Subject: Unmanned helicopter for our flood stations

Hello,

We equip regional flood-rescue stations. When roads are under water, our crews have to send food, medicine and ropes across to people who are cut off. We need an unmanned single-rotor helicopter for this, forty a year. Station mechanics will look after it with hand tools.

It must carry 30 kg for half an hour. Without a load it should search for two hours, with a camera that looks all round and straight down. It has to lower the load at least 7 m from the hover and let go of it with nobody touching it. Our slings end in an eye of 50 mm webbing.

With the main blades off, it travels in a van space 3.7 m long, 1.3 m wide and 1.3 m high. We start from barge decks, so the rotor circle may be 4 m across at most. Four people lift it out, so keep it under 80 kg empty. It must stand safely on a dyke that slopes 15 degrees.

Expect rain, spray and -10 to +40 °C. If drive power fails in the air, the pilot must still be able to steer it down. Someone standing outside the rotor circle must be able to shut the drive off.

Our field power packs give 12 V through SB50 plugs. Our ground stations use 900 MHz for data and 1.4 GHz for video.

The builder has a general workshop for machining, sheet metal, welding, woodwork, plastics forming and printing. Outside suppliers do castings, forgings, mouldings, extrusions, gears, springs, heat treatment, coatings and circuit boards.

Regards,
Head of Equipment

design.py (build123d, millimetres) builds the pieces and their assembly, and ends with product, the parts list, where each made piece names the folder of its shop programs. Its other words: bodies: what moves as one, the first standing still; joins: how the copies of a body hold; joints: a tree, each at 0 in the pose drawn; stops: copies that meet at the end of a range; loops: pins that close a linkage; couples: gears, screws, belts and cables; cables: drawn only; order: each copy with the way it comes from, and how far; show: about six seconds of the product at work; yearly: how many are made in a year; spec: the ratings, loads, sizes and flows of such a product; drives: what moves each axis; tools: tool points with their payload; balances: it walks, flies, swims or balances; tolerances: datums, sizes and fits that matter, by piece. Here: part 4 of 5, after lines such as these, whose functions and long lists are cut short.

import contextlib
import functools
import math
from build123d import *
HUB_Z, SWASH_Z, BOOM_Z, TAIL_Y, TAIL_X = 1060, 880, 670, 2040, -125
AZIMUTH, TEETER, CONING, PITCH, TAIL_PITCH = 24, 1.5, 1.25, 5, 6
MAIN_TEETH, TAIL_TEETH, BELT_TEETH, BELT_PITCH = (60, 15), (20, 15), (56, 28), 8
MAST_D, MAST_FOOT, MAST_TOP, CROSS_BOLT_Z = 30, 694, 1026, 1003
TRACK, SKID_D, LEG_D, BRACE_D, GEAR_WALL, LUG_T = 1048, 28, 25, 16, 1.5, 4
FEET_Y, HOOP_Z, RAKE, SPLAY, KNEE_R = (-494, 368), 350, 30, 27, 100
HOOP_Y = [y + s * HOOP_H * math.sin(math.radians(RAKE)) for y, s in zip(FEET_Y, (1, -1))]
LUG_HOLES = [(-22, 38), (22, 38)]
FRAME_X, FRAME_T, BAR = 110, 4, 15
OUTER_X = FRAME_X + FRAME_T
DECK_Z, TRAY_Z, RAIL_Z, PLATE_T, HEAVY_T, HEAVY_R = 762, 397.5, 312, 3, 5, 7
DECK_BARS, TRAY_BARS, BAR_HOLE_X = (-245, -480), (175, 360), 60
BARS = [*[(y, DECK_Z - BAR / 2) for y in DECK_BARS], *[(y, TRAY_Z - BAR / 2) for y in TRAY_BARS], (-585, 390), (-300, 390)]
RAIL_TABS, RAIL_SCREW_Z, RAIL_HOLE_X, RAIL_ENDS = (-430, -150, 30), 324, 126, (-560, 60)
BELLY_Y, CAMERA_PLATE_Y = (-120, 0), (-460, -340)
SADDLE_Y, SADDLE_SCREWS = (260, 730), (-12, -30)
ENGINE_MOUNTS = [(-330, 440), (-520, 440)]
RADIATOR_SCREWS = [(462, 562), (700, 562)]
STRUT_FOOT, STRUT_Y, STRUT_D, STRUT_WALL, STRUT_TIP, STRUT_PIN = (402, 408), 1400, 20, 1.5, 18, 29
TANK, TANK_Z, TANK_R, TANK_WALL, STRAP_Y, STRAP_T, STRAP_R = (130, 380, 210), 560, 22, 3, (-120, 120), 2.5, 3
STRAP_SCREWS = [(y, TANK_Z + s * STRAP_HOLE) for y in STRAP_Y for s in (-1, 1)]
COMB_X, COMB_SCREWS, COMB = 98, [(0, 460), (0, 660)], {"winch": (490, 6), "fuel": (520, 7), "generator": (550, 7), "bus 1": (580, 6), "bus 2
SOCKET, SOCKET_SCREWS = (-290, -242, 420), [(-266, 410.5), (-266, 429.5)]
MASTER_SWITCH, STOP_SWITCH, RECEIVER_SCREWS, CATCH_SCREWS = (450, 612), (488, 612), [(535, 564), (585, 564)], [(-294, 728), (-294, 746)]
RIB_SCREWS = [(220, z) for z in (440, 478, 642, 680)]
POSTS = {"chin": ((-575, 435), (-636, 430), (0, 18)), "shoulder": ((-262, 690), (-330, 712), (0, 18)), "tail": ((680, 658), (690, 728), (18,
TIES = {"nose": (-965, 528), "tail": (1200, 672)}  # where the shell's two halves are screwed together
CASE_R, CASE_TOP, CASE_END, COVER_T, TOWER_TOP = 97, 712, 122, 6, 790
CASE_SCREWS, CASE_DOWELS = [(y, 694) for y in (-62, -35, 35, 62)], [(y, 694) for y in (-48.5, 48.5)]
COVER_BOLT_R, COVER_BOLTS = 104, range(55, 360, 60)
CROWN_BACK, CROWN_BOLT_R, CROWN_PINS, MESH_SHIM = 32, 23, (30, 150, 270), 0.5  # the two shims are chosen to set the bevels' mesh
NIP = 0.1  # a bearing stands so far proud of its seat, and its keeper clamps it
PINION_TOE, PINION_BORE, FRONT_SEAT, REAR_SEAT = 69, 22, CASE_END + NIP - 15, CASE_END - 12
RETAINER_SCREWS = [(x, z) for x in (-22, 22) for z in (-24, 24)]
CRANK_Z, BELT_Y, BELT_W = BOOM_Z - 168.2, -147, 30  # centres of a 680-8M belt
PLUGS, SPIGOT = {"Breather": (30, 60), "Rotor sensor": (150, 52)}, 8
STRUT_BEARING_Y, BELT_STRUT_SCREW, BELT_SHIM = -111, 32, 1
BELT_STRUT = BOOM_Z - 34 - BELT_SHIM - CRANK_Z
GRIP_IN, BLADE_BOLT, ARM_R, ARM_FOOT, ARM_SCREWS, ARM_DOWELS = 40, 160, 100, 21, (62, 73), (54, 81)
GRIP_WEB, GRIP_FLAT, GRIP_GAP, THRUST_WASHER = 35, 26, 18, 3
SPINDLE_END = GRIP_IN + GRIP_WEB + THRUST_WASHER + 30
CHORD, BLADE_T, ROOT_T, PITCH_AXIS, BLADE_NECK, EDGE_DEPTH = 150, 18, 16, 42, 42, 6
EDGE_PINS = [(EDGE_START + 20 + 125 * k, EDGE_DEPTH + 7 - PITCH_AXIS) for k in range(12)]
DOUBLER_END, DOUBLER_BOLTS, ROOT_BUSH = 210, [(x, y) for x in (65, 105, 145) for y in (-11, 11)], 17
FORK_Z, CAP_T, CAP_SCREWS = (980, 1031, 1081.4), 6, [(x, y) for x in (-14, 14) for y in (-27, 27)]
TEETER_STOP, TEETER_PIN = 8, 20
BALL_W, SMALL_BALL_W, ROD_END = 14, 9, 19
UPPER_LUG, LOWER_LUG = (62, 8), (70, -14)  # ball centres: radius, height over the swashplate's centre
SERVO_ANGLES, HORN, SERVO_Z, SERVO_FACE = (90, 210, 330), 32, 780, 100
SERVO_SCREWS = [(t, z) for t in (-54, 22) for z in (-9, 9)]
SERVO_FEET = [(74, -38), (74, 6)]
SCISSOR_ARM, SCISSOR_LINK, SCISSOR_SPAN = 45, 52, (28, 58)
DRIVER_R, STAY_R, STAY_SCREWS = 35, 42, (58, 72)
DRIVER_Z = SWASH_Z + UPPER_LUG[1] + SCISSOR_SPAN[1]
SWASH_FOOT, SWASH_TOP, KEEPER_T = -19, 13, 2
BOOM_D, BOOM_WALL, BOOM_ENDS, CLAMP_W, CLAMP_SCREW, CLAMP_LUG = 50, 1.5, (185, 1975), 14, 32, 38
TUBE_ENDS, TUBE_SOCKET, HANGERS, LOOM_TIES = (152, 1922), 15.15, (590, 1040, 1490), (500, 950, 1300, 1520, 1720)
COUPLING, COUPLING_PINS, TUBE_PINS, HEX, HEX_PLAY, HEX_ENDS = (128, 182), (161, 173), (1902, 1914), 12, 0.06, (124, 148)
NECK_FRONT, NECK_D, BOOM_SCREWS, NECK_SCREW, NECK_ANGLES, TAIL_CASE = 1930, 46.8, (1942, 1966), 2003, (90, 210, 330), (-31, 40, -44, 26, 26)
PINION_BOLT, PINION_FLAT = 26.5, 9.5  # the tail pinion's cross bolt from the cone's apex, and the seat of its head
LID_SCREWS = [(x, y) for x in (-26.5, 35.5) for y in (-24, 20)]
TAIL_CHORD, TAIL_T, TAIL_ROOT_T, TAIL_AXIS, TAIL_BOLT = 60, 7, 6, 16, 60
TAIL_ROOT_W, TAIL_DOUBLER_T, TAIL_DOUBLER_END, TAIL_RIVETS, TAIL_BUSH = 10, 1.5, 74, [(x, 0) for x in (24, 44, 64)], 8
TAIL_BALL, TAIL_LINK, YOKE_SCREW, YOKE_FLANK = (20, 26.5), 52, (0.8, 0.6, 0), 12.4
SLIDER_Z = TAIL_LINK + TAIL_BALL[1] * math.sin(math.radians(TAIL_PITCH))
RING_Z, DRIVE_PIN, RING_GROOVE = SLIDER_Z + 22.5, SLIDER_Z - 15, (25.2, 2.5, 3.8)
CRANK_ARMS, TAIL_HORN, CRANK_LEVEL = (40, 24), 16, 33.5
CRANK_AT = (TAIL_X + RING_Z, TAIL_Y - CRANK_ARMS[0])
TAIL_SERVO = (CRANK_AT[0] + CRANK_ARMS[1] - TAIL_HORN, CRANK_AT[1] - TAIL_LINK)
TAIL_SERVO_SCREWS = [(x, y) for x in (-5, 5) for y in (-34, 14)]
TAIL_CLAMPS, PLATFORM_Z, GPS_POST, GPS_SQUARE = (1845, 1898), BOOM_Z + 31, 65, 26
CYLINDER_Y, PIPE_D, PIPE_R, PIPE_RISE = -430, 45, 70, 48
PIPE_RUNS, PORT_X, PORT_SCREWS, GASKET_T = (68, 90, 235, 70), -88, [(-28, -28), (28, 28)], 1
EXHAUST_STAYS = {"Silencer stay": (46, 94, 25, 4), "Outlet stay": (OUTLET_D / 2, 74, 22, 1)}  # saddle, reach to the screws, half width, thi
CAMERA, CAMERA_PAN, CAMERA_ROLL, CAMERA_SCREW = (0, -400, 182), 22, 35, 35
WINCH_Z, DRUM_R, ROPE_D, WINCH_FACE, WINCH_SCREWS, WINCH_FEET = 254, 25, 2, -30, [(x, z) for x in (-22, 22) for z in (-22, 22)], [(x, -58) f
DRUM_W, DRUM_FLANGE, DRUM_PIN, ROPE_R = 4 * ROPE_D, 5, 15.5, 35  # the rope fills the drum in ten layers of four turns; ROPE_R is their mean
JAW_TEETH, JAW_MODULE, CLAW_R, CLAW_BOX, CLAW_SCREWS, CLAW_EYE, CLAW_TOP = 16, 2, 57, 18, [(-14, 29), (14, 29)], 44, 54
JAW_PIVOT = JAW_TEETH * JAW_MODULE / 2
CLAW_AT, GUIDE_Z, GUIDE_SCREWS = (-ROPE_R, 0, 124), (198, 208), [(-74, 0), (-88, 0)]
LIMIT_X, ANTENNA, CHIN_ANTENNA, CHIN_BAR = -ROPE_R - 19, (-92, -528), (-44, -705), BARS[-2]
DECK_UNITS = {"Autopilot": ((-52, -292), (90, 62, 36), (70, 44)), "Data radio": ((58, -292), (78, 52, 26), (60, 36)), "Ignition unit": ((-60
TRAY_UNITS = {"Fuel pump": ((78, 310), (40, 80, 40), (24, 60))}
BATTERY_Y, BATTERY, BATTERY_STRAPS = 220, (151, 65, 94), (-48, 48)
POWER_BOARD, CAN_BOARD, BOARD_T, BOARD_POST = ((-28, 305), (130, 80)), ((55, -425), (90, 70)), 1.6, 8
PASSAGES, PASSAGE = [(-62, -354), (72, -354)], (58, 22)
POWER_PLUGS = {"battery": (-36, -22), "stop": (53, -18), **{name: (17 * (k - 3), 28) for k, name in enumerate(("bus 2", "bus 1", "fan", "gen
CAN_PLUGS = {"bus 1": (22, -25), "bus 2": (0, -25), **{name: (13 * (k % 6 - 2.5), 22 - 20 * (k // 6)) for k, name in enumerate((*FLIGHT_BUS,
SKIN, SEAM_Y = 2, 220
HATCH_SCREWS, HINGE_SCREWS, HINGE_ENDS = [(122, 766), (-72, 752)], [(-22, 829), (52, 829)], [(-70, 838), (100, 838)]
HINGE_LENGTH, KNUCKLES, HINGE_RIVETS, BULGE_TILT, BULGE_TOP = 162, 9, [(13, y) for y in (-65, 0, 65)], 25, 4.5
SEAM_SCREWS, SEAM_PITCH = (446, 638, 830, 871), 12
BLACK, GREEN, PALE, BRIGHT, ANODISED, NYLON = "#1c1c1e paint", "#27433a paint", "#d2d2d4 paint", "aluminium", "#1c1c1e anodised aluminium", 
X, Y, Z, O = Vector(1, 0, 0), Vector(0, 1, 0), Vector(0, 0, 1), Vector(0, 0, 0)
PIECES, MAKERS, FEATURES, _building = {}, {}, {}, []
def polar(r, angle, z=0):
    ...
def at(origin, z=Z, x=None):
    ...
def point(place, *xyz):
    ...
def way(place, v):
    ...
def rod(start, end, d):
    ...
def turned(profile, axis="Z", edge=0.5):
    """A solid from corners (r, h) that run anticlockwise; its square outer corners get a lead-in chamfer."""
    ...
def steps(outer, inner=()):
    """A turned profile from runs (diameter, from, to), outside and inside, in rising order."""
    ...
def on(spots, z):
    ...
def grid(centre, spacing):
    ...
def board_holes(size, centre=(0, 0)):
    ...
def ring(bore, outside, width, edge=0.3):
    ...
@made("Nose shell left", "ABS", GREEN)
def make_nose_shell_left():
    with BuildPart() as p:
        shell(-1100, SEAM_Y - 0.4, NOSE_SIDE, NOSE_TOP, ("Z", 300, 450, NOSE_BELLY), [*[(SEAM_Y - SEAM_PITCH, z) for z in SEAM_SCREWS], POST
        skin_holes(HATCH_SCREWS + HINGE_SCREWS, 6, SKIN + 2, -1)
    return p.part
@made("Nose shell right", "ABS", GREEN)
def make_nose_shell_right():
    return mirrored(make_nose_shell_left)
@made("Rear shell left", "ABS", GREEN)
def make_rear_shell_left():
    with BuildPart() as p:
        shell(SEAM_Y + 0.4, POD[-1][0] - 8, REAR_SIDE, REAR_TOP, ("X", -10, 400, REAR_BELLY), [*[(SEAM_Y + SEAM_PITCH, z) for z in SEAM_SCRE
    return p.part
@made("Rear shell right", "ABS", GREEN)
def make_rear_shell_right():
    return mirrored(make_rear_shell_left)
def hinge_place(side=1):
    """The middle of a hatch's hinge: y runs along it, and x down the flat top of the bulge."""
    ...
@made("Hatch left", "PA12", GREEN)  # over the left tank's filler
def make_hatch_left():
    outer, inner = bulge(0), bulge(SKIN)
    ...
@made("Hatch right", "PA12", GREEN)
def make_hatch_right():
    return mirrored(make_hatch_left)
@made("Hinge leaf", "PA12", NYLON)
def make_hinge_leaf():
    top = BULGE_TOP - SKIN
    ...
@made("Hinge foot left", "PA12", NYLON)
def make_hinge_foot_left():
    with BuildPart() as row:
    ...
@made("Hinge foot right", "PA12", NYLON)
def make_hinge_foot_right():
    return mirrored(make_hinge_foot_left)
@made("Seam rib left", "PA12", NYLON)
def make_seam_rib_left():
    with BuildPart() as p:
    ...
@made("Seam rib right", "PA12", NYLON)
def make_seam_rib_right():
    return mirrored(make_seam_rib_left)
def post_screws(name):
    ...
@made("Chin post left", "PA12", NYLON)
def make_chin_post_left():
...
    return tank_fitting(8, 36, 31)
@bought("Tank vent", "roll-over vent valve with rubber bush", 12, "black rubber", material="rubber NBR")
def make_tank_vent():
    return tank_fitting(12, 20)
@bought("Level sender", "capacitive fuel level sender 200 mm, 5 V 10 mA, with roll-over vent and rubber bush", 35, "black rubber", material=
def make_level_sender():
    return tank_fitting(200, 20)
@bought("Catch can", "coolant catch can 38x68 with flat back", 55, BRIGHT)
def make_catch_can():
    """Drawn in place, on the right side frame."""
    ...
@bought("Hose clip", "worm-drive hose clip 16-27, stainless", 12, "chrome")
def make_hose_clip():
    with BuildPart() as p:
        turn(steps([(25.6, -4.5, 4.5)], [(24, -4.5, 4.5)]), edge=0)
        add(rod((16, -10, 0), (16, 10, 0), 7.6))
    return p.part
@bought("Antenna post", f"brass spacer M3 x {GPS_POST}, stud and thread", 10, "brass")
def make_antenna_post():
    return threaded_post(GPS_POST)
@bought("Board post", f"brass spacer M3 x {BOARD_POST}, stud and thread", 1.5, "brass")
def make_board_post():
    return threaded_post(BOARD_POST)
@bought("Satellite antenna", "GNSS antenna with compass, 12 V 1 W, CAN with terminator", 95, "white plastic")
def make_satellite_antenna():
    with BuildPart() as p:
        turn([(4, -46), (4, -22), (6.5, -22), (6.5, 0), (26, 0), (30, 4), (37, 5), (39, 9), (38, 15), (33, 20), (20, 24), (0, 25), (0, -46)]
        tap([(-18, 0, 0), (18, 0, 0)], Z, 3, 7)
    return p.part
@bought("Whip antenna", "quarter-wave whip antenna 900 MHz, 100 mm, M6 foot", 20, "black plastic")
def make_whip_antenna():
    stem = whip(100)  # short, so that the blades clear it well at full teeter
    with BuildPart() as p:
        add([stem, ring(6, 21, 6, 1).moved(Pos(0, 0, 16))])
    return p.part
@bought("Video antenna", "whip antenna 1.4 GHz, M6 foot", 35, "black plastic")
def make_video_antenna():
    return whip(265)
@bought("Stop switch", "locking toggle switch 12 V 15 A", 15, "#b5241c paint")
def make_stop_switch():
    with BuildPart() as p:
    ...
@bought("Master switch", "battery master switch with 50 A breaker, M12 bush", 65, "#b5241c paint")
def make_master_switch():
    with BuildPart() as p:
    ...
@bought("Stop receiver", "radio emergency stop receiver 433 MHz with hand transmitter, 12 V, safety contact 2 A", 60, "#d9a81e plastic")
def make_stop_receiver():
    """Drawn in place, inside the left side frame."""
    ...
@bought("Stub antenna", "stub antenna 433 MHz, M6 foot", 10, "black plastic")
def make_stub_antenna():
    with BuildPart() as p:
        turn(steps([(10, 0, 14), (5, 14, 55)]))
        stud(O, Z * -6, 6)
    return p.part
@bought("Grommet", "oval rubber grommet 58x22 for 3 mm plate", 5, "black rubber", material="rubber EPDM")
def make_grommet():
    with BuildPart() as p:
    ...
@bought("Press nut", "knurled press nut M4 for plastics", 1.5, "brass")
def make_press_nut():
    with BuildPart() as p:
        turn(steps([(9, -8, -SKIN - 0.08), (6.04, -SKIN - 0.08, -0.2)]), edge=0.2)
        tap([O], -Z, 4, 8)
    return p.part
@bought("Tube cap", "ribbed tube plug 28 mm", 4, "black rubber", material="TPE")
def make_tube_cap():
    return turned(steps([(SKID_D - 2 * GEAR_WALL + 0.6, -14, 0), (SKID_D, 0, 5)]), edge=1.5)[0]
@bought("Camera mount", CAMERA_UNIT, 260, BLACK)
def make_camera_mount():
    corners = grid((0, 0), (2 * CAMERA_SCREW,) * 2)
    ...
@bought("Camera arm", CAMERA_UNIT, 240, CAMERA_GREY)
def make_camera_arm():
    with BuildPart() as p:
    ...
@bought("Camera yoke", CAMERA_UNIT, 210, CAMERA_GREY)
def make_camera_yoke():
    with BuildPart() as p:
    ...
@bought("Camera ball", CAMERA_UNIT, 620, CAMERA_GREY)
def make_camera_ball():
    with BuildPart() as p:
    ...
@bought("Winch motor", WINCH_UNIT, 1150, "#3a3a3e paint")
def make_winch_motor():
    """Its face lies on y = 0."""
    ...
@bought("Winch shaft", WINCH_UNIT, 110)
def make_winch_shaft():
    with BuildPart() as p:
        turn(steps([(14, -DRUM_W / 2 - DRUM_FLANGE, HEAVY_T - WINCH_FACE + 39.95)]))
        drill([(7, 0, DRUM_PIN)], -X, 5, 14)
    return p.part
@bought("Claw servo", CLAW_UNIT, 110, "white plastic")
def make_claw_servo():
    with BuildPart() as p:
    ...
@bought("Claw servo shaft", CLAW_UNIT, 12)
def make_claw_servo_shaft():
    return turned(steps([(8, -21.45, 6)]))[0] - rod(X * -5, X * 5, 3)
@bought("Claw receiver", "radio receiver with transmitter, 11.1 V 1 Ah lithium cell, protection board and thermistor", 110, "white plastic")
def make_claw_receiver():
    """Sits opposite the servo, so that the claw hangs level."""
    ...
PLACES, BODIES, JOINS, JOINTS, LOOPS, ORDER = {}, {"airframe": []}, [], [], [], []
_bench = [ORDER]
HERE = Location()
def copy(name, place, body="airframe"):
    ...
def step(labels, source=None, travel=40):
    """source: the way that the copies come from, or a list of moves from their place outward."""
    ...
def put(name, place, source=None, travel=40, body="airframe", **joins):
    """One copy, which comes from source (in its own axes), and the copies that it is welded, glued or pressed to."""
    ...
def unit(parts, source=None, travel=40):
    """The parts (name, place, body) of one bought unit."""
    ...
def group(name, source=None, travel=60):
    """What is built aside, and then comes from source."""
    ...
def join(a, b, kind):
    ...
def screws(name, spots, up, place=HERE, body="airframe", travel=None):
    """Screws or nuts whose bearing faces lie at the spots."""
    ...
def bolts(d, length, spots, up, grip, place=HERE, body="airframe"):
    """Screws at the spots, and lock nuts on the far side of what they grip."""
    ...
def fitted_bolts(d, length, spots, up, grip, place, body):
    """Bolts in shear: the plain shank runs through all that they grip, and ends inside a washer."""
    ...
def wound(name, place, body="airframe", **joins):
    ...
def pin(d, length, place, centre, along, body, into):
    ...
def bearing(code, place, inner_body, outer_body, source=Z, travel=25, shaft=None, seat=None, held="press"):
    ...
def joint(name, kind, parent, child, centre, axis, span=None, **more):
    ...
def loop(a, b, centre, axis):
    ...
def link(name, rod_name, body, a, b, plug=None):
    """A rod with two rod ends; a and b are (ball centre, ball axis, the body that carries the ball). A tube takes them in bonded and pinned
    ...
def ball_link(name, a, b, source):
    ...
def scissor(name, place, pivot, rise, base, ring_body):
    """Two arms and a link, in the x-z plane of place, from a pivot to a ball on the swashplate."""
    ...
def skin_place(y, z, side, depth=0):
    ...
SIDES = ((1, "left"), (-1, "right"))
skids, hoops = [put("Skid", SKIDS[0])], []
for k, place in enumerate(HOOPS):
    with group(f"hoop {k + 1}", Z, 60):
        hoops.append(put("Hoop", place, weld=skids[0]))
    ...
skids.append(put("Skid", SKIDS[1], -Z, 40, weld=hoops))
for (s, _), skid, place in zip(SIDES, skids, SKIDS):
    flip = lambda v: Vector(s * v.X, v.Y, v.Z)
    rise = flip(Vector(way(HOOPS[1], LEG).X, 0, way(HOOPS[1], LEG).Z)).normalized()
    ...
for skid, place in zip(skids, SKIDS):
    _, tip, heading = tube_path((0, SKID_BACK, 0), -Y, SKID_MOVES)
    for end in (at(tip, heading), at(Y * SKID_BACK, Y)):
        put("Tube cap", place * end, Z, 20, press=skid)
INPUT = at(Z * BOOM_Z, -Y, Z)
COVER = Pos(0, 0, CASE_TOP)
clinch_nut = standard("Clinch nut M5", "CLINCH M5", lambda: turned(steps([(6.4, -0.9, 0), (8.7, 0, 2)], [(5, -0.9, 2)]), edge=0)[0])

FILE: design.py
with group("frame", Z, 110):
    case = put("Gearbox case", Pos(0, 0, BOOM_Z))
    put("Drain plug", at((0, 40, BOOM_Z - 34), -Z), Z, 12)
    for s, _ in SIDES:
        for y, z in CASE_DOWELS:
            pin(6, 12, HERE, (s * (OUTER_X - 6), y, z), X * s, "airframe", case)
    pinion = step([copy("Main pinion", INPUT, "input")], [Y * 14, Z * 80])[0]
    with group("input shaft", Y, 290):
        input_shaft = put("Input shaft", INPUT, body="input")
        put(key("Pinion key"), INPUT, X, 8, "input")
    put("Pinion seal", INPUT * Pos(0, 0, FRONT_SEAT - 8), Z, 65, press=case)
    put(plain_ring("Shim", 20.1, 28, MESH_SHIM), INPUT * Pos(0, 0, FRONT_SEAT - MESH_SHIM), Z, 60, "input")
    bearing("6304", INPUT * Pos(0, 0, FRONT_SEAT), "input", "airframe", Z, 60, input_shaft, case)
    put("Bearing keeper", at((0, -CASE_END, BOOM_Z), -Y, X) * Pos(0, 0, NIP), Z, 45)
    screws(cap_screw(4, 12), [(x, -CASE_END - NIP - PLATE_T, BOOM_Z + z) for x, z in RETAINER_SCREWS], -Y)
    put("Lip seal", at((0, REAR_SEAT - 8.5, BOOM_Z), Y), Z, 50, press=case)
    bearing("6004", at((0, REAR_SEAT, BOOM_Z), Y), "input", "airframe", Z, 45, input_shaft)
    with group("mast", Z, 60):
        cover = put("Gearbox cover", COVER)
        put(o_ring(190, 2), COVER * Pos(0, 0, -4.18), -Z, 12)
        put("Scissor post", COVER * Rot(0, 0, 270) * Pos(0, 0, COVER_T), Z, 30)
        screws(cap_screw(4, 16), [(0, -r, COVER_T + 8) for r in STAY_SCREWS], Z, COVER)
        mast_rings = [bearing("6006", COVER * Pos(0, 0, 4), "rotor", "airframe", -Z, seat=cover)[0], bearing("6006", Pos(0, 0, TOWER_TOP - 13), "rotor", "airframe", seat=cover)[0]]
        with group("crown", -Z, 330):
            mast = put("Mast", MAST, body="rotor", press=mast_rings[0], glue=mast_rings[1])
            put(plain_ring("Shim", 30.1, 36, MESH_SHIM), COVER * Pos(0, 0, 4 - MESH_SHIM), Z, 315, "rotor")
            put("Mast plug", MAST * at(Z * MAST_FOOT, -Z), Z, 16, "rotor", press=mast)
            crown = put("Crown wheel", MAST * Pos(0, 0, BOOM_Z), -Z, 20, "rotor")
            screws(cap_screw(6, 16), [polar(CROWN_BOLT_R, a, BOOM_Z + CROWN_BACK - 9) for a in range(0, 360, 60)], -Z, MAST, "rotor")
            for a in CROWN_PINS:
                put(spring_pin(6, 16, 1.2), MAST * Rot(0, 0, a) * Pos(CROWN_BOLT_R, 0, BOOM_Z + CROWN_BACK - 8), -Z, 20, "rotor", press=[mast, crown])
        put("Shaft collar", MAST * Pos(0, 0, TOWER_TOP), Z, 245, "rotor")
        screws(set_screw(8), [(MAST_D / 2 + 7.98, 0, TOWER_TOP + 8.5)], X, MAST, "rotor")
    screws(cap_screw(5, 16), [polar(COVER_BOLT_R, a, COVER_T) for a in COVER_BOLTS], Z, COVER)
    for name, (a, r) in PLUGS.items():
        put(name, COVER * Pos(polar(r, a, COVER_T)), Z, 20)
    put("Pulley spacer", INPUT * Pos(0, 0, CASE_END + NIP), Z, 45, "input")
    put(key("Pulley key"), INPUT, X, 8, "input")
    with group("pulley", -Y, 35):
        pulley = put("Large pulley", INPUT * Pos(0, 0, -BELT_Y), body="input")
        for z in (-14, 0):
            put("Freewheel", INPUT * Pos(0, 0, z - BELT_Y), Z, 32, "input", press=pulley)
    put(plain_ring("Washer", 8.4, 24, 2), INPUT * Pos(0, 0, 14 - BELT_Y), Z, 10, "input")
    screws(cap_screw(8, 16), [Z * (16 - BELT_Y)], Z, INPUT, "input")
    for s, side in SIDES:
        with group(f"{side} frame", X * s, 30):
            frame = put("Side frame", at(X * (FRAME_X if s > 0 else -OUTER_X), X, Y))
            for y, z in STRAP_SCREWS:
                put(clinch_nut, at((s * FRAME_X, y, z), -X * s), Z, 6, press=frame)
            if s > 0:
                put("Loom comb", HERE, -X, 20)
                screws(cap_screw(4, 10), [(FRAME_X - 6, y, z) for y, z in COMB_SCREWS], -X, travel=26)
        screws(cap_screw(6, 14), [(s * OUTER_X, y, z) for y, z in CASE_SCREWS], X * s)
        if s > 0:
            step([copy("Cross bar", Pos(0, y, z)) for y, z in BARS] + [copy("Boom saddle", Pos(0, y, BOOM_Z)) for y in SADDLE_Y], -X, 30)
        screws(cap_screw(5, 16), [(s * OUTER_X, y, z) for y, z in (*BARS, *[(y, BOOM_Z + dz) for y in SADDLE_Y for dz in SADDLE_SCREWS])], X * s)
for s, side in SIDES:
    bolts(6, 16, [(s * (OUTER_X + LUG_T), y + dy, HOOP_Z + dz) for y in HOOP_Y for dy, dz in LUG_HOLES], X * s, FRAME_T + LUG_T)
joint("rotor", "hinge", "airframe", "rotor", Z * HUB_Z, -Z)
joint("input", "hinge", "airframe", "input", Z * BOOM_Z, -Y)

# ---- 3. engine, belt and exhaust
ENGINE = Pos(0, 0, CRANK_Z)
with group("engine", -Y, 500):
    engine, *_, crankshaft = unit([("Engine", ENGINE), ("Generator cover", ENGINE), ("Engine head", ENGINE * Pos(0, CYLINDER_Y, 128)), ("Crankshaft", ENGINE, "crank")])
    clutch = put("Clutch", ENGINE, Y, 60, "crank")
    screws(cap_screw(8, 35), [Y * -150], Y, ENGINE, "crank", 85)
    bearing("2205", ENGINE * at(Y * (STRUT_BEARING_Y - 9), Y), "crank", "airframe", shaft=clutch)
    for s, _ in SIDES:
        step([copy("Engine mount", at((s * 85, y, z), X * s)) for y, z in ENGINE_MOUNTS], X * s, 16)
    PORT = at((PORT_X - GASKET_T, CYLINDER_Y, CRANK_Z), X, Y)
    put("Exhaust gasket", PORT, -Z, 10)
    with group("exhaust", -X, 26):
        pipe = put("Exhaust pipe", Pos(PIPE_START))
        put("Exhaust flange", PORT * Pos(0, 0, -5), Z, 34, weld=pipe)
        silencer = put("Silencer", SILENCER, Z, 42, weld=pipe)
        outlet = put("Outlet pipe", Pos(OUTLET_START), OUTLET_WAY, 14, weld=silencer)
    screws(cap_screw(6, 16), on(PORT_SCREWS, -5), -Z, PORT)
    for (name, place), held, moves in zip(STAY_PLACES.items(), (silencer, outlet), ([Z * -50, Y * -90], [Z * -15])):  # tacked on the engine, so that they sit without strain
        t = EXHAUST_STAYS[name][3]
        join(*step([copy(name, place * Pos(0, 0, -t))], [way(place, move) for move in moves]), held, "weld")
        screws(cap_screw(6, 16), on(stay_screws(name), -t), -Z, place)
    wound("Header lagging", Pos(PIPE_START))
    wound("Outlet lagging", Pos(OUTLET_START))
for s, _ in SIDES:
    screws(cap_screw(8, 14), [(s * OUTER_X, y, z) for y, z in ENGINE_MOUNTS], X * s)
belt = put("Belt", Pos(0, BELT_Y, BOOM_Z))
ORDER[-1]["in_place"] = "wound"  # slipped over both pulleys before the strut draws it tight
STRUT = ENGINE * Pos(0, STRUT_BEARING_Y, 0)
with group("belt strut", Y, 20):
    put("Belt strut", STRUT)
    step([copy(plain_ring("Shim", 6.4, 12, BELT_SHIM), STRUT * Pos(s * BELT_STRUT_SCREW, 0, BELT_STRUT)) for s, _ in SIDES], Z, 5)
screws(cap_screw(6, 20), [(s * BELT_STRUT_SCREW, 0, BELT_STRUT - 10) for s, _ in SIDES], -Z, STRUT)
put("Starter socket", Pos(OUTER_X, 0, 0), X, 20)
screws(cap_screw(3, 20), [(OUTER_X + 16, y, z) for y, z in SOCKET_SCREWS], X)
joint("crank", "hinge", "airframe", "crank", (0, -236, CRANK_Z), -Y)

# ---- 4. radiator, trays, boards, boxes and switches
put("Catch can", HERE, -X, 20)
screws(button_screw(10), [(-FRAME_X, *spot) for spot in CATCH_SCREWS], X)
CHIN_TOP = CHIN_BAR[1] - BAR / 2
with group("chin", -Z, 20):
    put("Chin plate", Pos(0, 0, CHIN_TOP - 2))
    put("Stub antenna", Pos(*CHIN_ANTENNA, CHIN_TOP), Z, 10)
    put(jam_nut(6), at((*CHIN_ANTENNA, CHIN_TOP - 2), -Z), Z, 10)
screws(button_screw(12), [(s * BAR_HOLE_X, CHIN_BAR[0], CHIN_TOP - 2) for s, _ in SIDES], -Z)
for plate, level, bars, units, (board, (centre, size)), source in (("Battery tray", TRAY_Z, TRAY_BARS, TRAY_UNITS, ("Power board", POWER_BOARD), [Z * 8, Y * 620]), ("Avionics deck", DECK_Z, DECK_BARS, DECK_UNITS, ("CAN board", CAN_BOARD), Z)):
    top = level + PLATE_T
    with group(plate.lower(), source):
        tray = put(plate, Pos(0, 0, level))
        for name, (spot, (_, _, height), spacing) in units.items():
            unit([(name, Pos(*spot, top))] + [("Header cap", Pos(*spot, top + height))] * (name == "Header tank"), Z, 20)
            screws(button_screw(10), on(grid(spot, spacing), level), -Z)
        step([copy("Board post", Pos(x, y, top)) for x, y in board_holes(size, centre)], Z, 8)
        put(board, Pos(*centre, top + BOARD_POST), Z, 20)
        screws(cap_screw(3, 6), on(board_holes(size, centre), top + BOARD_POST + BOARD_T), Z)
        if units is DECK_UNITS:
            step([copy("Grommet", Pos(*spot, level)) for spot in PASSAGES], Z, 8)
        else:
            battery = put("Battery", Pos(0, BATTERY_Y, top), Z, 20)
            for x in BATTERY_STRAPS:
                put("Battery strap", Pos(x, BATTERY_Y, top), tie=[battery, tray])
                _bench[-1][-1]["in_place"] = "threaded"
    screws(button_screw(12), [(s * BAR_HOLE_X, y, top) for s in (-1, 1) for y in bars], Z)
put("Radiator", HERE, Y, 320)
HOT_HOSE = [(-84, CYLINDER_Y, CRANK_Z + 108), (-215, CYLINDER_Y, CRANK_Z + 108), (-255, -320, 550), (-264, -130, 515), (-262, 20, 470), (-225, 140, 422), (-185, 255, 424), (-136, 360, 520), (-136, 420, 520)]
for corner, toward, along in ((0, 1, 6), (2, 1, 20), (2, 3, 20)):
    heading = (Vector(HOT_HOSE[toward]) - HOT_HOSE[corner]).normalized()
    put("Hose clip", at(heading * along + HOT_HOSE[corner], heading, Z - heading * heading.Z), Z, 15)
for s, _ in SIDES:
    screws(cap_screw(5, 16), [(s * OUTER_X, y, z) for y, z in RADIATOR_SCREWS], X * s)
for name, spot, d in (("Master switch", MASTER_SWITCH, 12), ("Stop switch", STOP_SWITCH, 6)):  # behind the rear shell's side opening
    put(name, place := at((FRAME_X, *spot), X, Y), -Z, 34)
    put(jam_nut(d), place * Pos(0, 0, FRAME_T), Z, 30)
put("Stop receiver", HERE, Z, 30)
screws(button_screw(10), [(OUTER_X, *spot) for spot in RECEIVER_SCREWS], X)

# ---- 5. boom, tail shaft and tail rotor
boom = put("Boom", Pos(0, 0, BOOM_Z), Z, 60)
for y in SADDLE_Y:
    put("Boom cap", Pos(0, y, BOOM_Z), Z, 40)
    screws(cap_screw(5, 45), [(s * CLAMP_SCREW, y, PLATFORM_Z) for s in (-1, 1)], Z)
TAIL_BOX, NECK = Pos(0, TAIL_Y, BOOM_Z), at(Z * BOOM_Z, Y, X)
TAIL_INPUT = Pos(0, TAIL_Y, 0) * INPUT
TAIL = at((TAIL_X, TAIL_Y, BOOM_Z), X, Z) * Rot(0, 0, (90 - 180 / TAIL_TEETH[1]) % (360 / TAIL_TEETH[1]))
with group("tail drive", Y, 1860):
    neck = put("Tail neck", NECK, glue=boom)
    for y, source in ((NECK_FRONT, -Z), (TAIL_Y - 34, Z)):
        bearing("6901", NECK * Pos(0, 0, y), "input", "airframe", source, seat=neck)
    stub = put("Tail input shaft", TAIL_INPUT, Z, 100, "input")
    tail_gear = put("Tail gear", TAIL_INPUT, -Z, 20, "input")
    pin(4, 20, TAIL_INPUT, Z * 23, X, "input", stub)
    tube = put("Tail shaft", INPUT, Z, 35, "input", glue=stub)
    for y in HANGERS[::-1]:
        with group(f"hanger at {y}", -Y, y - TUBE_ENDS[0] + 15):
            hanger = put("Bearing hanger", NECK * Pos(0, 0, y))
            inner_ring, _ = bearing("6903", NECK * Pos(0, 0, y + 2), "input", "airframe", seat=hanger)
            put("Bearing sleeve", NECK * Pos(0, 0, y), -Z, 20, "input", press=inner_ring, glue=tube)
            put(o_ring(43, 2), NECK * Pos(0, 0, y + 3.32), Z, 12, press=boom)
    coupling = put("Tail coupling", INPUT, Z, 35, "input", glue=tube)
    for socket, spots in ((stub, TUBE_PINS), (coupling, COUPLING_PINS)):
        for y in spots:
            pin(4, 20, INPUT, Z * -y, X, "input", [socket, tube])
for out in NECK_WAYS:
    screws(button_screw(10), [Vector(0, y, BOOM_Z) + out * BOOM_D / 2 for y in BOOM_SCREWS], out)
with group("tail gearbox", Y, 45):
    tail_case = put("Tail case", TAIL_BOX)
    tail_pinion = put("Tail pinion", TAIL * Pos(0, 0, -TAIL_X), body="tail rotor")
    _bench[-1][-1]["path"] = [X * -3, Z * 55]
    for x, s in ((TAIL_CASE[0], -1), (TAIL_CASE[1], 1)):
        bearing("6901", TAIL_BOX * at(X * (x - s * 6), X * s), "tail rotor", "airframe", seat=tail_case)
    tail_shaft = put("Tail rotor shaft", TAIL, -Z, 80, "tail rotor")
    screws(fitted_bolt(4, 20, 14), [(PINION_FLAT, 0, PINION_BOLT - TAIL_X)], X, TAIL, "tail rotor", 45)  # with threadlocker
    put(plain_ring("Washer", 5.3, 15, 1.2), TAIL * Pos(0, 0, TAIL_CASE[1] - TAIL_X), Z, 10, "tail rotor")
    screws(cap_screw(5, 8), [Z * (TAIL_CASE[1] - TAIL_X + 1.2)], Z, TAIL, "tail rotor")
for x, length in ((TAIL_CASE[0], 16), (TAIL_CASE[1], 25)):
    screws(cap_screw(4, length), [(x, NECK_SCREW, BOOM_Z)], X * math.copysign(1, x))
LID_TOP = BOOM_Z + TAIL_CASE[4] + PLATE_T
put("Tail lid", TAIL_BOX * Pos(0, 0, TAIL_CASE[4]), Z, 20)
screws(cap_screw(3, 10), on(LID_SCREWS, LID_TOP - BOOM_Z), Z, TAIL_BOX)
joint("tail rotor", "hinge", "airframe", "tail rotor", TAIL.position, -X)

SLIDER, RING = TAIL * Pos(0, 0, SLIDER_Z), at((TAIL_X + RING_Z, TAIL_Y, BOOM_Z), X, Z)
ball_post = plain_ring("Spacer", 3.2, 6, 10, BRIGHT)
with group("slider", -X, 100):
    sleeve = put("Pitch sleeve", SLIDER, body="slider")
    put("Pitch yoke", SLIDER, -Z, 35, "slider", glue=sleeve)
    screws(cap_screw(3, 6), [Vector(YOKE_SCREW) * YOKE_FLANK], Vector(YOKE_SCREW), SLIDER, "slider")
    with group("pitch ring", X, 15):
        pitch_ring = put("Pitch ring", RING, body="slider ring")
        bearing("6802", RING * Pos(0, 0, -2.5), "slider", "slider ring", shaft=sleeve, seat=pitch_ring, held="glue")
        put(circlip(472, 24, 20.6, RING_GROOVE[0], 1.2), RING * Pos(0, 0, RING_GROOVE[1]), Z, 8, "slider ring")
    for z, source in ((-4, -Z), (25, Z)):
        put(circlip(471, 15, 14.3, 17.6, 1), SLIDER * Pos(0, 0, z), source, 26, "slider")
pin(3, 14, TAIL, Z * DRIVE_PIN, X, "tail rotor", tail_shaft)
joint("slider", "slide", "tail rotor", "slider", SLIDER.position, X, [-7.5, 7.5])
joint("slider ring", "hinge", "slider", "slider ring", RING.position, X)


def grip_bearings(place, grip, inner_body, outer_body, code, thrust, start, web, backing=0, **fit):
    """From the hub outward: a radial bearing, the grip's web, a thrust bearing, its backing washer, a shim and a second radial bearing."""
    along, (bore, _, width) = lambda x: place * at(X * x, X, Y), BEARINGS[code]
    seat = start + width + web
    back = seat + thrust[-1]
    bearing(code, along(start), inner_body, outer_body, -Z, seat=grip, **fit)

    def outer_stack():
        unit(zip(thrust_races(*thrust), (along(seat),) * 2, (outer_body, inner_body)), way(place, X), 110)
        if backing:
            put(plain_ring("Washer", bore, thrust[-2] - 1, backing), along(back), Z, 100, inner_body)
        put(plain_ring("Shim", bore, round(bore * 1.29), 1), along(back + backing), Z, 100, inner_body)
        bearing(code, along(back + backing + 1), inner_body, outer_body, Z, 100, seat=grip, **fit)
    return outer_stack


TAIL_GRIPS = [TAIL * Rot(0, 0, a) * Rot(-TAIL_PITCH, 0, 0) for a in (0, 180)]
with group("tail head", -X, 30):
    tail_hub = put("Tail hub", TAIL, body="tail rotor")
    for k, place in enumerate(TAIL_GRIPS):
        body = f"tail grip {k + 1}"
        with group(body, way(place, X), 30):
            outer_stack = grip_bearings(place, put("Tail grip", place, body=body), "tail rotor", body, "688", ("ball", "F8-16M", 8, 16, 5), 12, 6, shaft=tail_hub, held="glue")
        outer_stack()
        put(plain_ring("Washer", 5.3, 10, 1), place * at(X * 34, X), Z, 45, "tail rotor")
        screws(cap_screw(5, 10), [X * 35], X, place, "tail rotor", 50)
        with group(f"tail blade {k + 1}", way(place, X), 40):
            root, outside = place * Pos(TAIL_BOLT, 0, 0), TAIL_ROOT_T / 2 + TAIL_DOUBLER_T
            tail_blade = put("Tail blade", root, body=body)
            for face in (root, root * Rot(180, 0, 0)):
                doubler = put("Tail doubler", face * Pos(0, 0, TAIL_ROOT_T / 2), Z, 10, body, glue=tail_blade)
                put("Tail root washer", face, Z, 10, body, press=doubler, glue=tail_blade)
            screws(rivet(4, 2 * outside), on(TAIL_RIVETS, outside), Z, root, body)
        fitted_bolts(5, 35, [(TAIL_BOLT, 0, -12.5)], -Z, 25, place, body)
        joint(f"tail pitch {k + 1}", "hinge", "tail rotor", body, TAIL.position, way(place, -X), [-10 - TAIL_PITCH, 22 - TAIL_PITCH])
pin(4, 20, TAIL, O, Y, "tail rotor", tail_shaft)
for k, place in enumerate(TAIL_GRIPS):
    body, lug = f"tail grip {k + 1}", SLIDER * Rot(0, 0, 180 * k)
    put(ball_post, place * at((TAIL_BALL[0], -12, 0), -Y), Z, 10, body)
    ball_link(f"tail link {k + 1}", (point(lug, TAIL_BALL[0], -TAIL_BALL[1], 0), way(lug, -Y), "slider"), (point(place, TAIL_BALL[0], -TAIL_BALL[1], 0), way(place, -Y), body), way(lug, -Y))
    screws(cap_screw(3, 25), [(TAIL_BALL[0], -TAIL_BALL[1] - SMALL_BALL_W / 2, 0)], -Y, place, body)
    screws(cap_screw(3, 16), [(TAIL_BALL[0], -TAIL_BALL[1] - SMALL_BALL_W / 2, 0)], -Y, lug, "slider")

CRANK = Pos(*CRANK_AT, BOOM_Z + CRANK_LEVEL)
put("Crank pivot", Pos(*CRANK_AT, LID_TOP), Z, 15)
put(ball_post, RING * at(X * 19, X), Z, 10, "slider ring")
with group("bellcrank", Z, 20):
    bellcrank = put("Bellcrank", CRANK, body="bellcrank")
    join(unit([(name, RING * at(X * CRANK_LEVEL, X), body) for name, body in (("Slider ball race", "bellcrank"), ("Slider ball", "slider ring"))], Z, 12)[0], bellcrank, "press")
screws(cap_screw(3, 25), [X * (CRANK_LEVEL + SMALL_BALL_W / 2)], X, RING, "slider ring")
put(plain_ring("Washer", 4.3, 9, 0.8), Pos(*CRANK_AT, LID_TOP + 7.1), Z, 10)
bolts(4, 16, [(*CRANK_AT, LID_TOP + 7.9)], Z, 7.9 + PLATE_T)
joint("bellcrank", "hinge", "airframe", "bellcrank", CRANK.position, Z, [-12, 12])
loop("bellcrank", "slider ring", point(CRANK, 0, CRANK_ARMS[0], 0), Z)
for y in (STRUT_Y, *TAIL_CLAMPS):
    put("Boom clamp", Pos(0, y, BOOM_Z), -Z, 40)
    put("Boom cap", Pos(0, y, BOOM_Z), Z, 40)
screws(cap_screw(5, 45), [(s * CLAMP_SCREW, STRUT_Y, PLATFORM_Z) for s in (-1, 1)], Z)
PLATFORM_TOP = PLATFORM_Z + PLATE_T
put("Tail platform", Pos(0, 0, PLATFORM_Z), Z, 20)
screws(cap_screw(5, 50), [(s * CLAMP_SCREW, y, PLATFORM_TOP) for s in (-1, 1) for y in TAIL_CLAMPS], Z)
SERVO = Pos(*TAIL_SERVO, PLATFORM_TOP)
tail_servo = unit([("Tail servo", SERVO), ("Tail servo arm", SERVO, "tail servo arm")], Z, 40)
screws(cap_screw(3, 6), [(u, v + math.copysign(0.5, v), 2.5) for u, v in TAIL_SERVO_SCREWS], Z, SERVO)
joint("tail servo", "hinge", "airframe", "tail servo arm", SERVO.position, Z, [-16, 16])
put(ball_post, CRANK * Pos(CRANK_ARMS[1], 0, 2.5), Z, 10, "bellcrank")
pushrod = (point(SERVO, TAIL_HORN, 0, 16.5), Z, "tail servo arm"), (point(CRANK, CRANK_ARMS[1], 0, 17), Z, "bellcrank")
ball_link("tail pushrod", *pushrod, Z)
for (spot, _, body), length in zip(pushrod, (12, 25)):
    screws(cap_screw(3, length), [spot + Z * SMALL_BALL_W / 2], Z, body=body)
step([copy("Antenna post", Pos(x, y, PLATFORM_TOP)) for x, y in GPS_POSTS], Z, 10)
GPS = Pos(0, TAIL_CLAMPS[0], PLATFORM_TOP + GPS_POST)
put("Antenna plate", GPS, Z, 20)
screws(cap_screw(3, 6), on(GPS_POSTS, GPS.position.Z + 2), Z)
put("Satellite antenna", GPS * Pos(0, 0, 2), Z, 55)
screws(cap_screw(3, 8), [(-18, 0, 0), (18, 0, 0)], -Z, GPS)
put("Tail fin", at(X * 10, X, Y), Z, 20)
bolts(5, 30, [(10 + PLATE_T, y, BOOM_Z - CLAMP_LUG) for y in TAIL_CLAMPS], X, 20 + PLATE_T)
put("Video antenna", at((0, TAIL_CLAMPS[0], BOOM_Z - 58), -Z), Z, 12)
for s, side in SIDES:
    foot, head = (Vector(s * p.X, p.Y, p.Z) for p in STRUT_ENDS)
    with group(f"{side} strut", -Z, 40):
        link(f"{side} strut", "Boom strut", "airframe", (foot, X, "airframe"), (head, X, "airframe"), "Strut end")
    bolts(5, 25, [(s * OUTER_X, *STRUT_FOOT)], X * s, FRAME_T + BALL_W)
bolts(5, 55, [STRUT_ENDS[1] + X * BALL_W / 2], X, 20 + 2 * BALL_W)
for y in LOOM_TIES:
    put("Cable tie", Pos(0, y, BOOM_Z), tie=boom)
    ORDER[-1]["in_place"] = "tied"

# ---- 6. swashplate, servos and scissors
SWASH = Pos(0, 0, SWASH_Z)
with group("swashplate", Z, 180):
    turning_ring = put("Turning ring", MAST * SWASH, body="turning ring")
    join(unit([("Ball race", MAST * SWASH, "turning ring"), ("Centre ball", MAST * SWASH, "centre ball")], Z, 30)[0], turning_ring, "glue")
    fixed_ring = put("Fixed ring", SWASH, -Z, 25, "fixed ring")
    bearing("61811", SWASH * Pos(0, 0, -19), "turning ring", "fixed ring", -Z, shaft=turning_ring, seat=fixed_ring, held="glue")
    for name, level, up, head in (("inner", SWASH_FOOT - KEEPER_T, -Z, 0), ("outer", SWASH_FOOT - KEEPER_T, -Z, 0), ("ball", 0, Z, SWASH_TOP + NIP + KEEPER_T)):
        place, body = (SWASH, "fixed ring") if name == "outer" else (MAST * SWASH, "turning ring")
        put(f"{name.capitalize()} keeper", place * Pos(0, 0, level), up, 10, body)
        screws(cap_screw(3, 8), keeper_screws(name, level + head), up, place, body)
joint("collective", "slide", "rotor", "centre ball", SWASH.position, Z, [-14, 14])
joint("cyclic", "ball", "centre ball", "turning ring", SWASH.position, Z, [-8, 8])
joint("swash bearing", "hinge", "turning ring", "fixed ring", SWASH.position, Z)
scissor("stay", Rot(0, 0, 270), Vector(STAY_R, 0, SWASH_Z + LOWER_LUG[1] - SCISSOR_SPAN[1]), 1, "airframe", "fixed ring")
swash_servos = []
for k, angle in enumerate(SERVO_ANGLES):
    place, arm = Rot(0, 0, angle), f"servo arm {k + 1}"
    seat, out = place * Pos(SERVO_FACE, -HORN, SERVO_Z), way(place, X)
    put("Servo bracket", place * Pos(SERVO_FACE, 0, CASE_TOP + COVER_T), Z, 30)
    screws(cap_screw(5, 12), on(SERVO_FEET, CASE_TOP + COVER_T + HEAVY_T), Z, place)
    low, high = point(place, LOWER_LUG[0], 0, SERVO_Z), point(place, LOWER_LUG[0], 0, SWASH_Z + LOWER_LUG[1])
    joint(f"swash servo {k + 1}", "hinge", "airframe", arm, seat.position, out, [-48, 48])  # full collective and full cyclic together
    with group(f"servo {k + 1}", Z):
        swash_servos.append(unit([("Swash servo", seat), ("Swash servo arm", seat, arm)]))
        with group(f"servo rod {k + 1}", -out, 20):
            link(f"servo rod {k + 1}", "Servo rod", f"servo rod {k + 1}", (low, out, arm), (high, out, "fixed ring"))
        screws(cap_screw(5, 20), [low - out * BALL_W / 2], -out, body=arm)
    screws(cap_screw(4, 10), [(4, t + HORN, z) for t, z in SERVO_SCREWS], X, seat)
    screws(cap_screw(5, 25), [high + out * BALL_W / 2], out, body="fixed ring")
collar = put("Scissor collar", MAST * Pos(0, 0, DRIVER_Z), Z, 95, "rotor")
pin(4, 40, MAST, Z * DRIVER_Z, Y, "rotor", collar)
scissor("driver", MAST, Vector(DRIVER_R, 0, DRIVER_Z), -1, "rotor", "turning ring")

# ---- 7. rotor head
HUB = MAST * Pos(0, 0, HUB_Z)
teeter_bush = standard("Teeter bush", "PTFE-lined steel-backed plain bush 20x23x10, ISO 3547", lambda: ring(TEETER_PIN, 23, 10), finish="bronze", grams=7.5)
put("Shaft collar", MAST * Pos(0, 0, FORK_Z[0] - 16), Z, 70, "rotor")
screws(set_screw(8), [(MAST_D / 2 + 7.98, 0, FORK_Z[0] - 7.5)], X, MAST, "rotor")
with group("head", Z, 55):
    fork = put("Hub fork", HUB, body="rotor")
    for s in (1, -1):
        put(teeter_bush, HUB * at(Y * s * 22, Y * s), Z, 15, "rotor", press=fork)
    teeter_pad = put("Teeter pad", MAST * Pos(0, 0, FORK_Z[1]), Z, 55, "rotor", glue=fork)
    yoke = put("Yoke", YOKE, Z, 50, "yoke")
    for s in (1, -1):
        put("Teeter pin", YOKE * at(Y * s * 21, Y * s), Z, 18, "yoke")
        screws(cap_screw(8, 25), [Y * s * 35], Y * s, YOKE, "yoke")
    hub_cap = put("Hub cap", MAST * Pos(0, 0, FORK_Z[2]), Z, 20, "rotor")
    screws(cap_screw(4, 16), on(CAP_SCREWS, FORK_Z[2] + CAP_T), Z, MAST, "rotor")
    put("Spindle", YOKE * at(O, X, Y), Z, 150, "yoke")
    for k, place in enumerate(GRIPS):
        body = f"grip {k + 1}"
        put(plain_ring("Shim", 17, 22, 1), place * at(X * (GRIP_IN - 1), X), Z, 70, "yoke")
        with group(body, way(place, X), 70):
            grip = put("Blade grip", place, body=body)
            outer_stack = grip_bearings(place, grip, "yoke", body, "6003", ("roller", "81103", 17, 30, 9), GRIP_IN, GRIP_WEB, THRUST_WASHER)
            for x in ARM_DOWELS:
                pin(4, 10, place, (x, -ARM_FOOT, 0), -Y, body, grip)
            put("Pitch arm", place, -Y, 20, body)
            screws(cap_screw(5, 16), [(x, -ARM_FOOT - 8, 0) for x in ARM_SCREWS], -Y, place, body)
        outer_stack()
        put(plain_ring("Washer", 10.5, 22, 3), place * at(X * SPINDLE_END, X), Z, 95, "yoke")
        screws(cap_screw(10, 25), [X * (SPINDLE_END + 3)], X, place, "yoke", 110)
fitted_bolts(8, 60, [(23, 0, CROSS_BOLT_Z)], X, 46, MAST, "rotor")
joint("teeter", "hinge", "rotor", "yoke", HUB.position, way(HUB, -Y), [-TEETER_STOP - TEETER, TEETER_STOP - TEETER], holds_by=[teeter_pad, yoke])
for k, place in enumerate(GRIPS):
    body, lug = f"grip {k + 1}", MAST * SWASH * Rot(0, 0, 180 * k)
    joint(f"pitch {k + 1}", "hinge", "yoke", body, HUB.position, way(place, -X), [-3 - PITCH, 13 - PITCH])
    low, high = point(lug, 0, -UPPER_LUG[0], UPPER_LUG[1]), point(place, 0, -ARM_R, 0)
    with group(f"pitch link {k + 1}", way(lug, -Y), 40):
        link(f"pitch link {k + 1}", "Pitch rod", f"pitch link {k + 1}", (low, way(lug, -Y), "turning ring"), (high, way(place, X), body))
    screws(cap_screw(5, 25), [low + way(lug, -Y) * BALL_W / 2], way(lug, -Y), body="turning ring")
    screws(cap_screw(5, 25), [(-BALL_W / 2, -ARM_R, 0)], -X, place, body)

# ---- 8. belly rails, winch, camera and claw
for s, side in SIDES:
    put(f"Belly rail {side}", Pos(s * OUTER_X, 0, RAIL_Z), -Z, 40)
    bolts(5, 16, [(s * (OUTER_X + 3), y, RAIL_SCREW_Z) for y in RAIL_TABS], X * s, FRAME_T + 3)

UNDER = RAIL_Z - PLATE_T
DRUM = at(Z * WINCH_Z, -Y, Z)
with group("winch", -Z, 30):
    put("Belly plate", Pos(0, 0, BELLY_Z))
    put("Winch bracket", at((0, WINCH_FACE, BELLY_Z), -Z, Y), Z, 20)
    bolts(5, 18, on(WINCH_FEET, RAIL_Z), Z, 2 * HEAVY_T)
    winch = unit([("Winch motor", Pos(0, WINCH_FACE - HEAVY_T, WINCH_Z)), ("Winch shaft", DRUM, "drum")], -Y, 65)
    screws(cap_screw(5, 12), [(x, WINCH_FACE, WINCH_Z + z) for x, z in WINCH_SCREWS], Y)
    drum = put("Winch drum", DRUM, -Z, 50, "drum")
    pin(5, 28, DRUM, Z * DRUM_PIN, -X, "drum", drum)
    wound("Rope coil", DRUM, "drum", linked=drum)
    with group("rope guide", -X, 50):
        put("Fairlead", Pos(-ROPE_R, 0, GUIDE_Z[1]), Z, 14, press=put("Rope guide", Pos(0, 0, GUIDE_Z[0])))
        put("Limit sensor", Pos(LIMIT_X, 0, GUIDE_Z[1]), Z, 14)
    screws(cap_screw(5, 16), on(GUIDE_SCREWS, RAIL_Z), Z)
bolts(5, 16, [(s * RAIL_HOLE_X, y, BELLY_Z) for s in (-1, 1) for y in BELLY_Y], -Z, HEAVY_T + 3)
joint("winch", "hinge", "airframe", "drum", DRUM.position, -Y)  # the drum has no stop: its encoder counts the rope's 9 m

PAN = Pos(*CAMERA) * Rot(0, 0, CAMERA_PAN)
ROLL = PAN * Rot(0, -CAMERA_ROLL, 0)
with group("camera", -Z, 30):
    camera = unit([("Camera mount", Pos(*CAMERA)), ("Camera arm", PAN, "camera arm"), ("Camera yoke", ROLL, "camera yoke"), ("Camera ball", ROLL, "camera ball")])
    put("Camera plate", Pos(0, 0, UNDER), Z, 20)
    screws(button_screw(10), on(grid(CAMERA, (2 * CAMERA_SCREW,) * 2), RAIL_Z), Z)
bolts(5, 14, [(s * RAIL_HOLE_X, y, UNDER) for s in (-1, 1) for y in CAMERA_PLATE_Y], -Z, PLATE_T + 3)
joint("camera pan", "hinge", "airframe", "camera arm", CAMERA, Z)
joint("camera roll", "hinge", "camera arm", "camera yoke", CAMERA, way(PAN, Y), [CAMERA_ROLL - 45, CAMERA_ROLL + 45])

joint("camera tilt", "hinge", "camera yoke", "camera ball", CAMERA, way(ROLL, -X), [-20, 90])

CLAW = at(CLAW_AT, -Y, X)
with group("claw", -X, 120):
    claw_servo = unit([("Claw servo", CLAW * Pos(0, 0, -6.5), "claw"), ("Claw servo shaft", CLAW * Pos(JAW_PIVOT, 0, 0), "jaw 1")])
    cheeks = [put("Claw cheek", CLAW * Pos(0, 0, -6.5), Z, 20, "claw")]
    put("Rope thimble", CLAW * Pos(0, CLAW_EYE, 0), Z, 10, "claw")
    jaws = [put("Driven jaw", CLAW * Pos(JAW_PIVOT, 0, 0), Z, 15, "jaw 1")]
    put(dowel(3, 20), CLAW * at(X * (JAW_PIVOT - 8), X), Z, 26, "jaw 1", press=jaws[0])
    with group("following jaw", -Y, 15):
        jaws.append(put("Following jaw", CLAW * Pos(-JAW_PIVOT, 0, 0) * Rot(0, 180, 0), body="jaw 2"))
        pin(8, 12, CLAW, X * -JAW_PIVOT, Z, "jaw 2", jaws[1])
    step([copy(plain_ring("Spacer", 4.3, 8, 7, BRIGHT), CLAW * Pos(x, y, -3.5), "claw") for x, y in CLAW_SCREWS], -Y, 12)
    cheeks.append(put("Claw cheek", CLAW * Pos(0, 0, 3.5), Z, 12, "claw"))
    put("Claw receiver", CLAW * Pos(0, 0, 6.5), Z, 12, "claw")
    screws(cap_screw(4, 40), on(CLAW_SCREWS, 6.5 + CLAW_BOX), Z, CLAW, "claw")
    put("Limit striker", CLAW * at(Y * CLAW_TOP, Y, X), Z, 8, "claw", glue=cheeks)
ROPE_EYE = (CLAW_AT[0], 0, GUIDE_Z[1] - 4)
joint("rope", "cord", "airframe", "claw", ROPE_EYE, -Z, [-15, 9000])
joint("claw", "hinge", "claw", "jaw 1", point(CLAW, JAW_PIVOT, 0, 0), -Y, [0, 45])
joint("second jaw", "hinge", "claw", "jaw 2", point(CLAW, -JAW_PIVOT, 0, 0), Y, [0, 45])

# ---- 9. tanks, shell mounts and shell
TANKS = {s: Rot(0, 0, 90 - 90 * s) * Pos(OUTER_X + TANK[0] / 2, 0, TANK_Z) for s, _ in SIDES}
for s, side in SIDES:
    with group(f"{side} tank", X * s, 40):
        tank = put("Fuel tank", TANKS[s])
        for name, port, travel in (("Fuel cap", FILLER, 16), ("Tank outlet", TANK_DRAIN, 12), ("Tank vent" if s > 0 else "Level sender", TANK_PORT, 205)):
            put(name, TANKS[s] * port, Z, travel, press=tank)
    for y in STRAP_Y:
        put("Tank strap", at((s * OUTER_X, y, TANK_Z), X * s, Z), Z, 140)
    screws(cap_screw(5, 10), [(s * (OUTER_X + STRAP_T), y, z) for y, z in STRAP_SCREWS], X * s)
    insert = standard("Insert M4x6", "INSERT M4x6", lambda: turned(steps([(5, -6, 0)], [(4, -6, 0)]), edge=0)[0])
    mounts = [("Seam rib", RIB_SCREWS, [(SEAM_Y + k * SEAM_PITCH, z) for k in (-1, 1) for z in SEAM_SCREWS]), *[(f"{n.capitalize()} post", post_screws(n), [POSTS[n][1]]) for n in POSTS]]
    for name, feet, heads in mounts:
        with group(f"{name.lower()} {side}", X * s, 30):
            mount = put(f"{name} {side}", HERE)
            for y, z in heads:
                put(insert, skin_place(y, z, s, SKIN + 0.3), Z, 10, press=mount)
        screws(cap_screw(4, 10), [(s * (OUTER_X + 6), y, z) for y, z in feet], X * s, travel=40)


def tie_bar(name, source):
    with group(f"{name} tie", source):
        bar = put(f"{name.capitalize()} tie", HERE)
        for s, _ in SIDES:
            put(insert, skin_place(*TIES[name], s, SKIN + 0.3), Z, 10, press=bar)


tie_bar("tail", Z)
hinge_wire = standard("Hinge wire", f"stainless hinge wire 3x{HINGE_LENGTH}", lambda: rod(Y * -HINGE_LENGTH / 2, Y * HINGE_LENGTH / 2, 3), finish="steel", grams=9)
for s, side in SIDES:
    put(f"Rear shell {side}", HERE, X * s, 300)
    with group(f"nose {side}", X * s, 320):
        nose = put(f"Nose shell {side}", HERE)
        for y, z in HATCH_SCREWS + HINGE_SCREWS:
            put("Press nut", skin_place(y, z, s), -Z, 8, press=nose)
        hinge = hinge_place(s)
        foot = put(f"Hinge foot {side}", HERE, way(hinge, Z), 15)
        for y, z in HINGE_SCREWS:
            put(button_screw(10), skin_place(y, z, s, -SKIN), Z, 13)
        with group(f"hatch {side}", way(hinge, Z + X * 0.5), 25):
            put(f"Hatch {side}", HERE)
            put("Hinge leaf", hinge, -Z, 10)
            screws(rivet(3, 2 * SKIN), on(HINGE_RIVETS, BULGE_TOP), Z, hinge)
        put(hinge_wire, hinge, Y * s, HINGE_LENGTH + 5, glue=foot)
        for y, z in HATCH_SCREWS:
            put(button_screw(10), skin_place(y, z, s, -SKIN), Z, 13)
        if s > 0:
            tie_bar("nose", -X)
            put(button_screw(8), skin_place(*TIES["nose"], s), Z, 11)
    for y, z in [*[(SEAM_Y + k * SEAM_PITCH, z) for k in (-1, 1) for z in SEAM_SCREWS], *[head for _, head, _ in POSTS.values()], *[TIES["nose"]] * (s < 0)]:
        put(button_screw(8), skin_place(y, z, s), Z, 11)
    put(button_screw(8), skin_place(*TIES["tail"], s, -0.3), Z, 11)
put("Whip antenna", Pos(*ANTENNA, DECK_Z + PLATE_T), Z, 12)
put(jam_nut(6), at((*ANTENNA, DECK_Z), -Z), Z, 10)

# ---- 10. main blades
for k, place in enumerate(GRIPS):
    root, body = place * BLADE_ROOT, f"grip {k + 1}"
    with group(f"blade {k + 1}", way(root, X), 60):
        edge = put("Leading edge", root, body=body)
        for spot in on(EDGE_PINS, 0):
            pin(4, 8, root, spot, Z, body, edge)
        underside = put("Blade underside", root, -Z, 15, body, glue=edge)
        for half, face in ((put("Main blade", root, Z, 15, body, glue=[edge, underside]), root), (underside, root * Rot(180, 0, 0))):
            doubler = put("Root doubler", face * Pos(0, 0, ROOT_T / 2), Z, 15, body, glue=half)
            put("Root bush", face, Z, 15, body, press=doubler, glue=half)
        fitted_bolts(6, 32, on(DOUBLER_BOLTS, ROOT_T / 2 + PLATE_T), Z, ROOT_T + 2 * PLATE_T, root, body)
    fitted_bolts(12, 72, [Z * GRIP_FLAT], Z, 2 * GRIP_FLAT, root, body)

def copies(name):
    return [place * MAKERS[name]() for place in PLACES[name]]


# ================================================================ cables and hoses
def cable(d, finish, *corners, body="airframe"):
    """Straight runs between corners, joined by bends of four diameters where there is room."""
    spots = [Vector(c) for c in corners]
    runs = [b - a for a, b in zip(spots, spots[1:])]
    want = [0, *[4 * d * math.tan(math.radians(a.get_angle(b)) / 2) for a, b in zip(runs, runs[1:])], 0]
    room = [min(1, (run.length - 2) / max(want[i] + want[i + 1], 1e-9)) for i, run in enumerate(runs)]
    reach = [0, *[want[i] * min(room[i - 1], room[i]) for i in range(1, len(runs))], 0]
    through = [[body, p, run.normalized()] for i, run in enumerate(runs) for p in (spots[i] + run.normalized() * reach[i], spots[i + 1] - run.normalized() * reach[i + 1])]
    return {"d": d, "finish": finish, "through": through}


def plug(name, rise):
    """A socket on one of the boards, and the corner at height rise over it."""
    board, name = name.split(": ")
    (x, y), (u, v), level = {"power": (POWER_BOARD[0], POWER_PLUGS.get(name), TRAY_Z), "can": (CAN_BOARD[0], CAN_PLUGS.get(name), DECK_Z)}[board]
    return [(x + u, y + v, level + PLATE_T + BOARD_POST + BOARD_T), (x + u, y + v, rise)]


def down(side, lane, top, bottom, row=0):
    """Down through one of the deck's two grommets."""
    x, y = PASSAGES[side]
    return [(x + lane, y + row, top), (x + lane, y + row, bottom)]


def combed(name):
    return [(COMB_X, y, COMB[name][0]) for y in (60, -60)]


def to_servo(k):
    return [point(Rot(0, 0, SERVO_ANGLES[k]), r, -16, SERVO_Z) for r in (SERVO_FACE + 90, SERVO_FACE + 59)]


def to_tail(k):
    """Past the gearbox, and along the top of the boom over its caps."""
    x, top = 4.6 * (k - 1), BOOM_Z + BOOM_D / 2 + 2.3
    over = [(x, y + dy, z) for y in (SADDLE_Y[1], STRUT_Y) for dy, z in ((-60, top), (-12, top + 6.5), (12, top + 6.5), (60, top))]
    return [(88 + x, -235, 734), (121 + x, -165, 734), (121 + x, 120 + x, 734), (x, 225 + x, top + 7), (x, 280, top + 7), (x, 330, top), *over, (x, 1740, top)]


LEAD, POWER, HOSE, FUEL = "black rubber", "#b5241c plastic", "#1d3fb0 plastic", "#c9b458 plastic"
# Rails, all 12 V. The battery (10 Ah) comes through the 50 A master breaker, and meets the generator (25 A) on the power board; the starter is fed from the ground, through its socket.
#   two bus feeds, 25 A each, to the CAN board, where each socket has its own fuse: autopilot 0.5 A, radio 0.7 A, satellite antenna 0.1 A (fuses 2 A), camera 1.7 A (3 A), tail servo 3 A peak (4 A), swash servos 5 A peak (6.3 A)
#   fan, fuse 15 A: radiator fan 10 A, by its thermostatic switch
#   behind the stop relay: ignition unit 3 A (fuse 5 A), fuel pump 2 A (fuse 3 A), winch 12 A (fuse 15 A)
#   stop loop, fuse 1 A: stop switch, stop receiver and the relay's coil in series
#   10 mA each: rotor sensor and level sender from the autopilot, top limit sensor from the winch's driver
# Servos, camera and winch have their own drivers and encoders, and each takes one four-core CAN lead. The ignition unit drives spark, injector and throttle.
# The flight bus (500 kbit/s) is a line from tail servo to satellite antenna, which hold its terminators; the payload bus runs from camera to winch. Video goes to the radio by Ethernet.
# The claw's servo (2 A) is fed and switched by its own radio receiver.
# The stop receiver opens the relay from outside the rotor's disc, without the autopilot; the stop switch locks the engine off on the ground. The servos stay live for autorotation.
# The tanks drain from their sumps to the pump's common inlet, so they keep one level, and they vent under the belly.
# Each lead holds all its cores, and ends at its plug; hoses end at their spigots' tips. Plugs, hidden hose clips and most ties are left out
CABLES = [
    cable(8, POWER, (40, 225, 494.5), (40, 225, 621), (40, MASTER_SWITCH[0], 621), (76, MASTER_SWITCH[0], 621)),
    cable(8, POWER, (76, MASTER_SWITCH[0], 603), (24, MASTER_SWITCH[0], 603), (24, 370, 616), *plug("power: battery", 616)[::-1]),
    cable(8, POWER, (OUTER_X + 8, SOCKET[0], SOCKET[2]), (OUTER_X + 8, -317, SOCKET[2]), (OUTER_X + 8, -317, CRANK_Z + 58), (73, -317, CRANK_Z + 58)),
    cable(7, POWER, *plug("power: generator", 560), (COMB_X, 190, 560), *combed("generator"), (100, -200, 540), (100, -281, CRANK_Z), (66, -281, CRANK_Z)),
    cable(6, POWER, *plug("power: bus 1", 580), (90, 130, 580), *combed("bus 1"), (90, -250, 600), *down(1, 21, 815, 660, -4)[::-1], (106, -400, 815), (106, -450, 815), *plug("can: bus 1", 815)[::-1]),
    cable(6, POWER, *plug("power: bus 2", 600), (90, 130, 600), *combed("bus 2"), (96, -250, 615), *down(1, 21, 826, 675, 4)[::-1], (96, -420, 826), *plug("can: bus 2", 822)[::-1]),
    cable(5, POWER, *plug("power: engine", 545), (-95, 150, 545), (-100, -150, 545), (-100, -250, 640), *down(0, -21, 783, 690)[::-1], (-83, -385, 783)),
    cable(6, POWER, *plug("power: winch", 520), (80, 170, 505), *combed("winch"), (80, -110, 420), (80, -110, 220), (70, -170, 220), (24, -170, 220)),
    cable(4, LEAD, *plug("power: pump", 462), (40, 310, 462), (40, 310, 428), (58, 310, 428)),
    cable(5, LEAD, *plug("power: fan", 470), (0, 420, 500), (0, 425, 600), (0, 510, 600), (0, 525, 578), (0, 547, 578)),
    cable(4, LEAD, *plug("power: stop", 480), (55, 350, 500), (55, 410, 586), (70, 490, 586), (100, 510, 600), (100, 535, 600), (100, 535, 580)),
    cable(4, LEAD, (FRAME_X - 16, *STOP_SWITCH), (74, *STOP_SWITCH), (74, 530, 612), (100, 555, 612), (100, 555, 580)),
    cable(3, LEAD, (103, 580, 580), (103, 580, 638), (103, 420, 638), (COMB_X, 300, 625), *combed("coax"), (107, -200, 625), (107, -200, 406), (60, -300, 406), (20, -620, 406), (0, CHIN_ANTENNA[1], 390), (CHIN_ANTENNA[0] + 5, CHIN_ANTENNA[1], 390)),
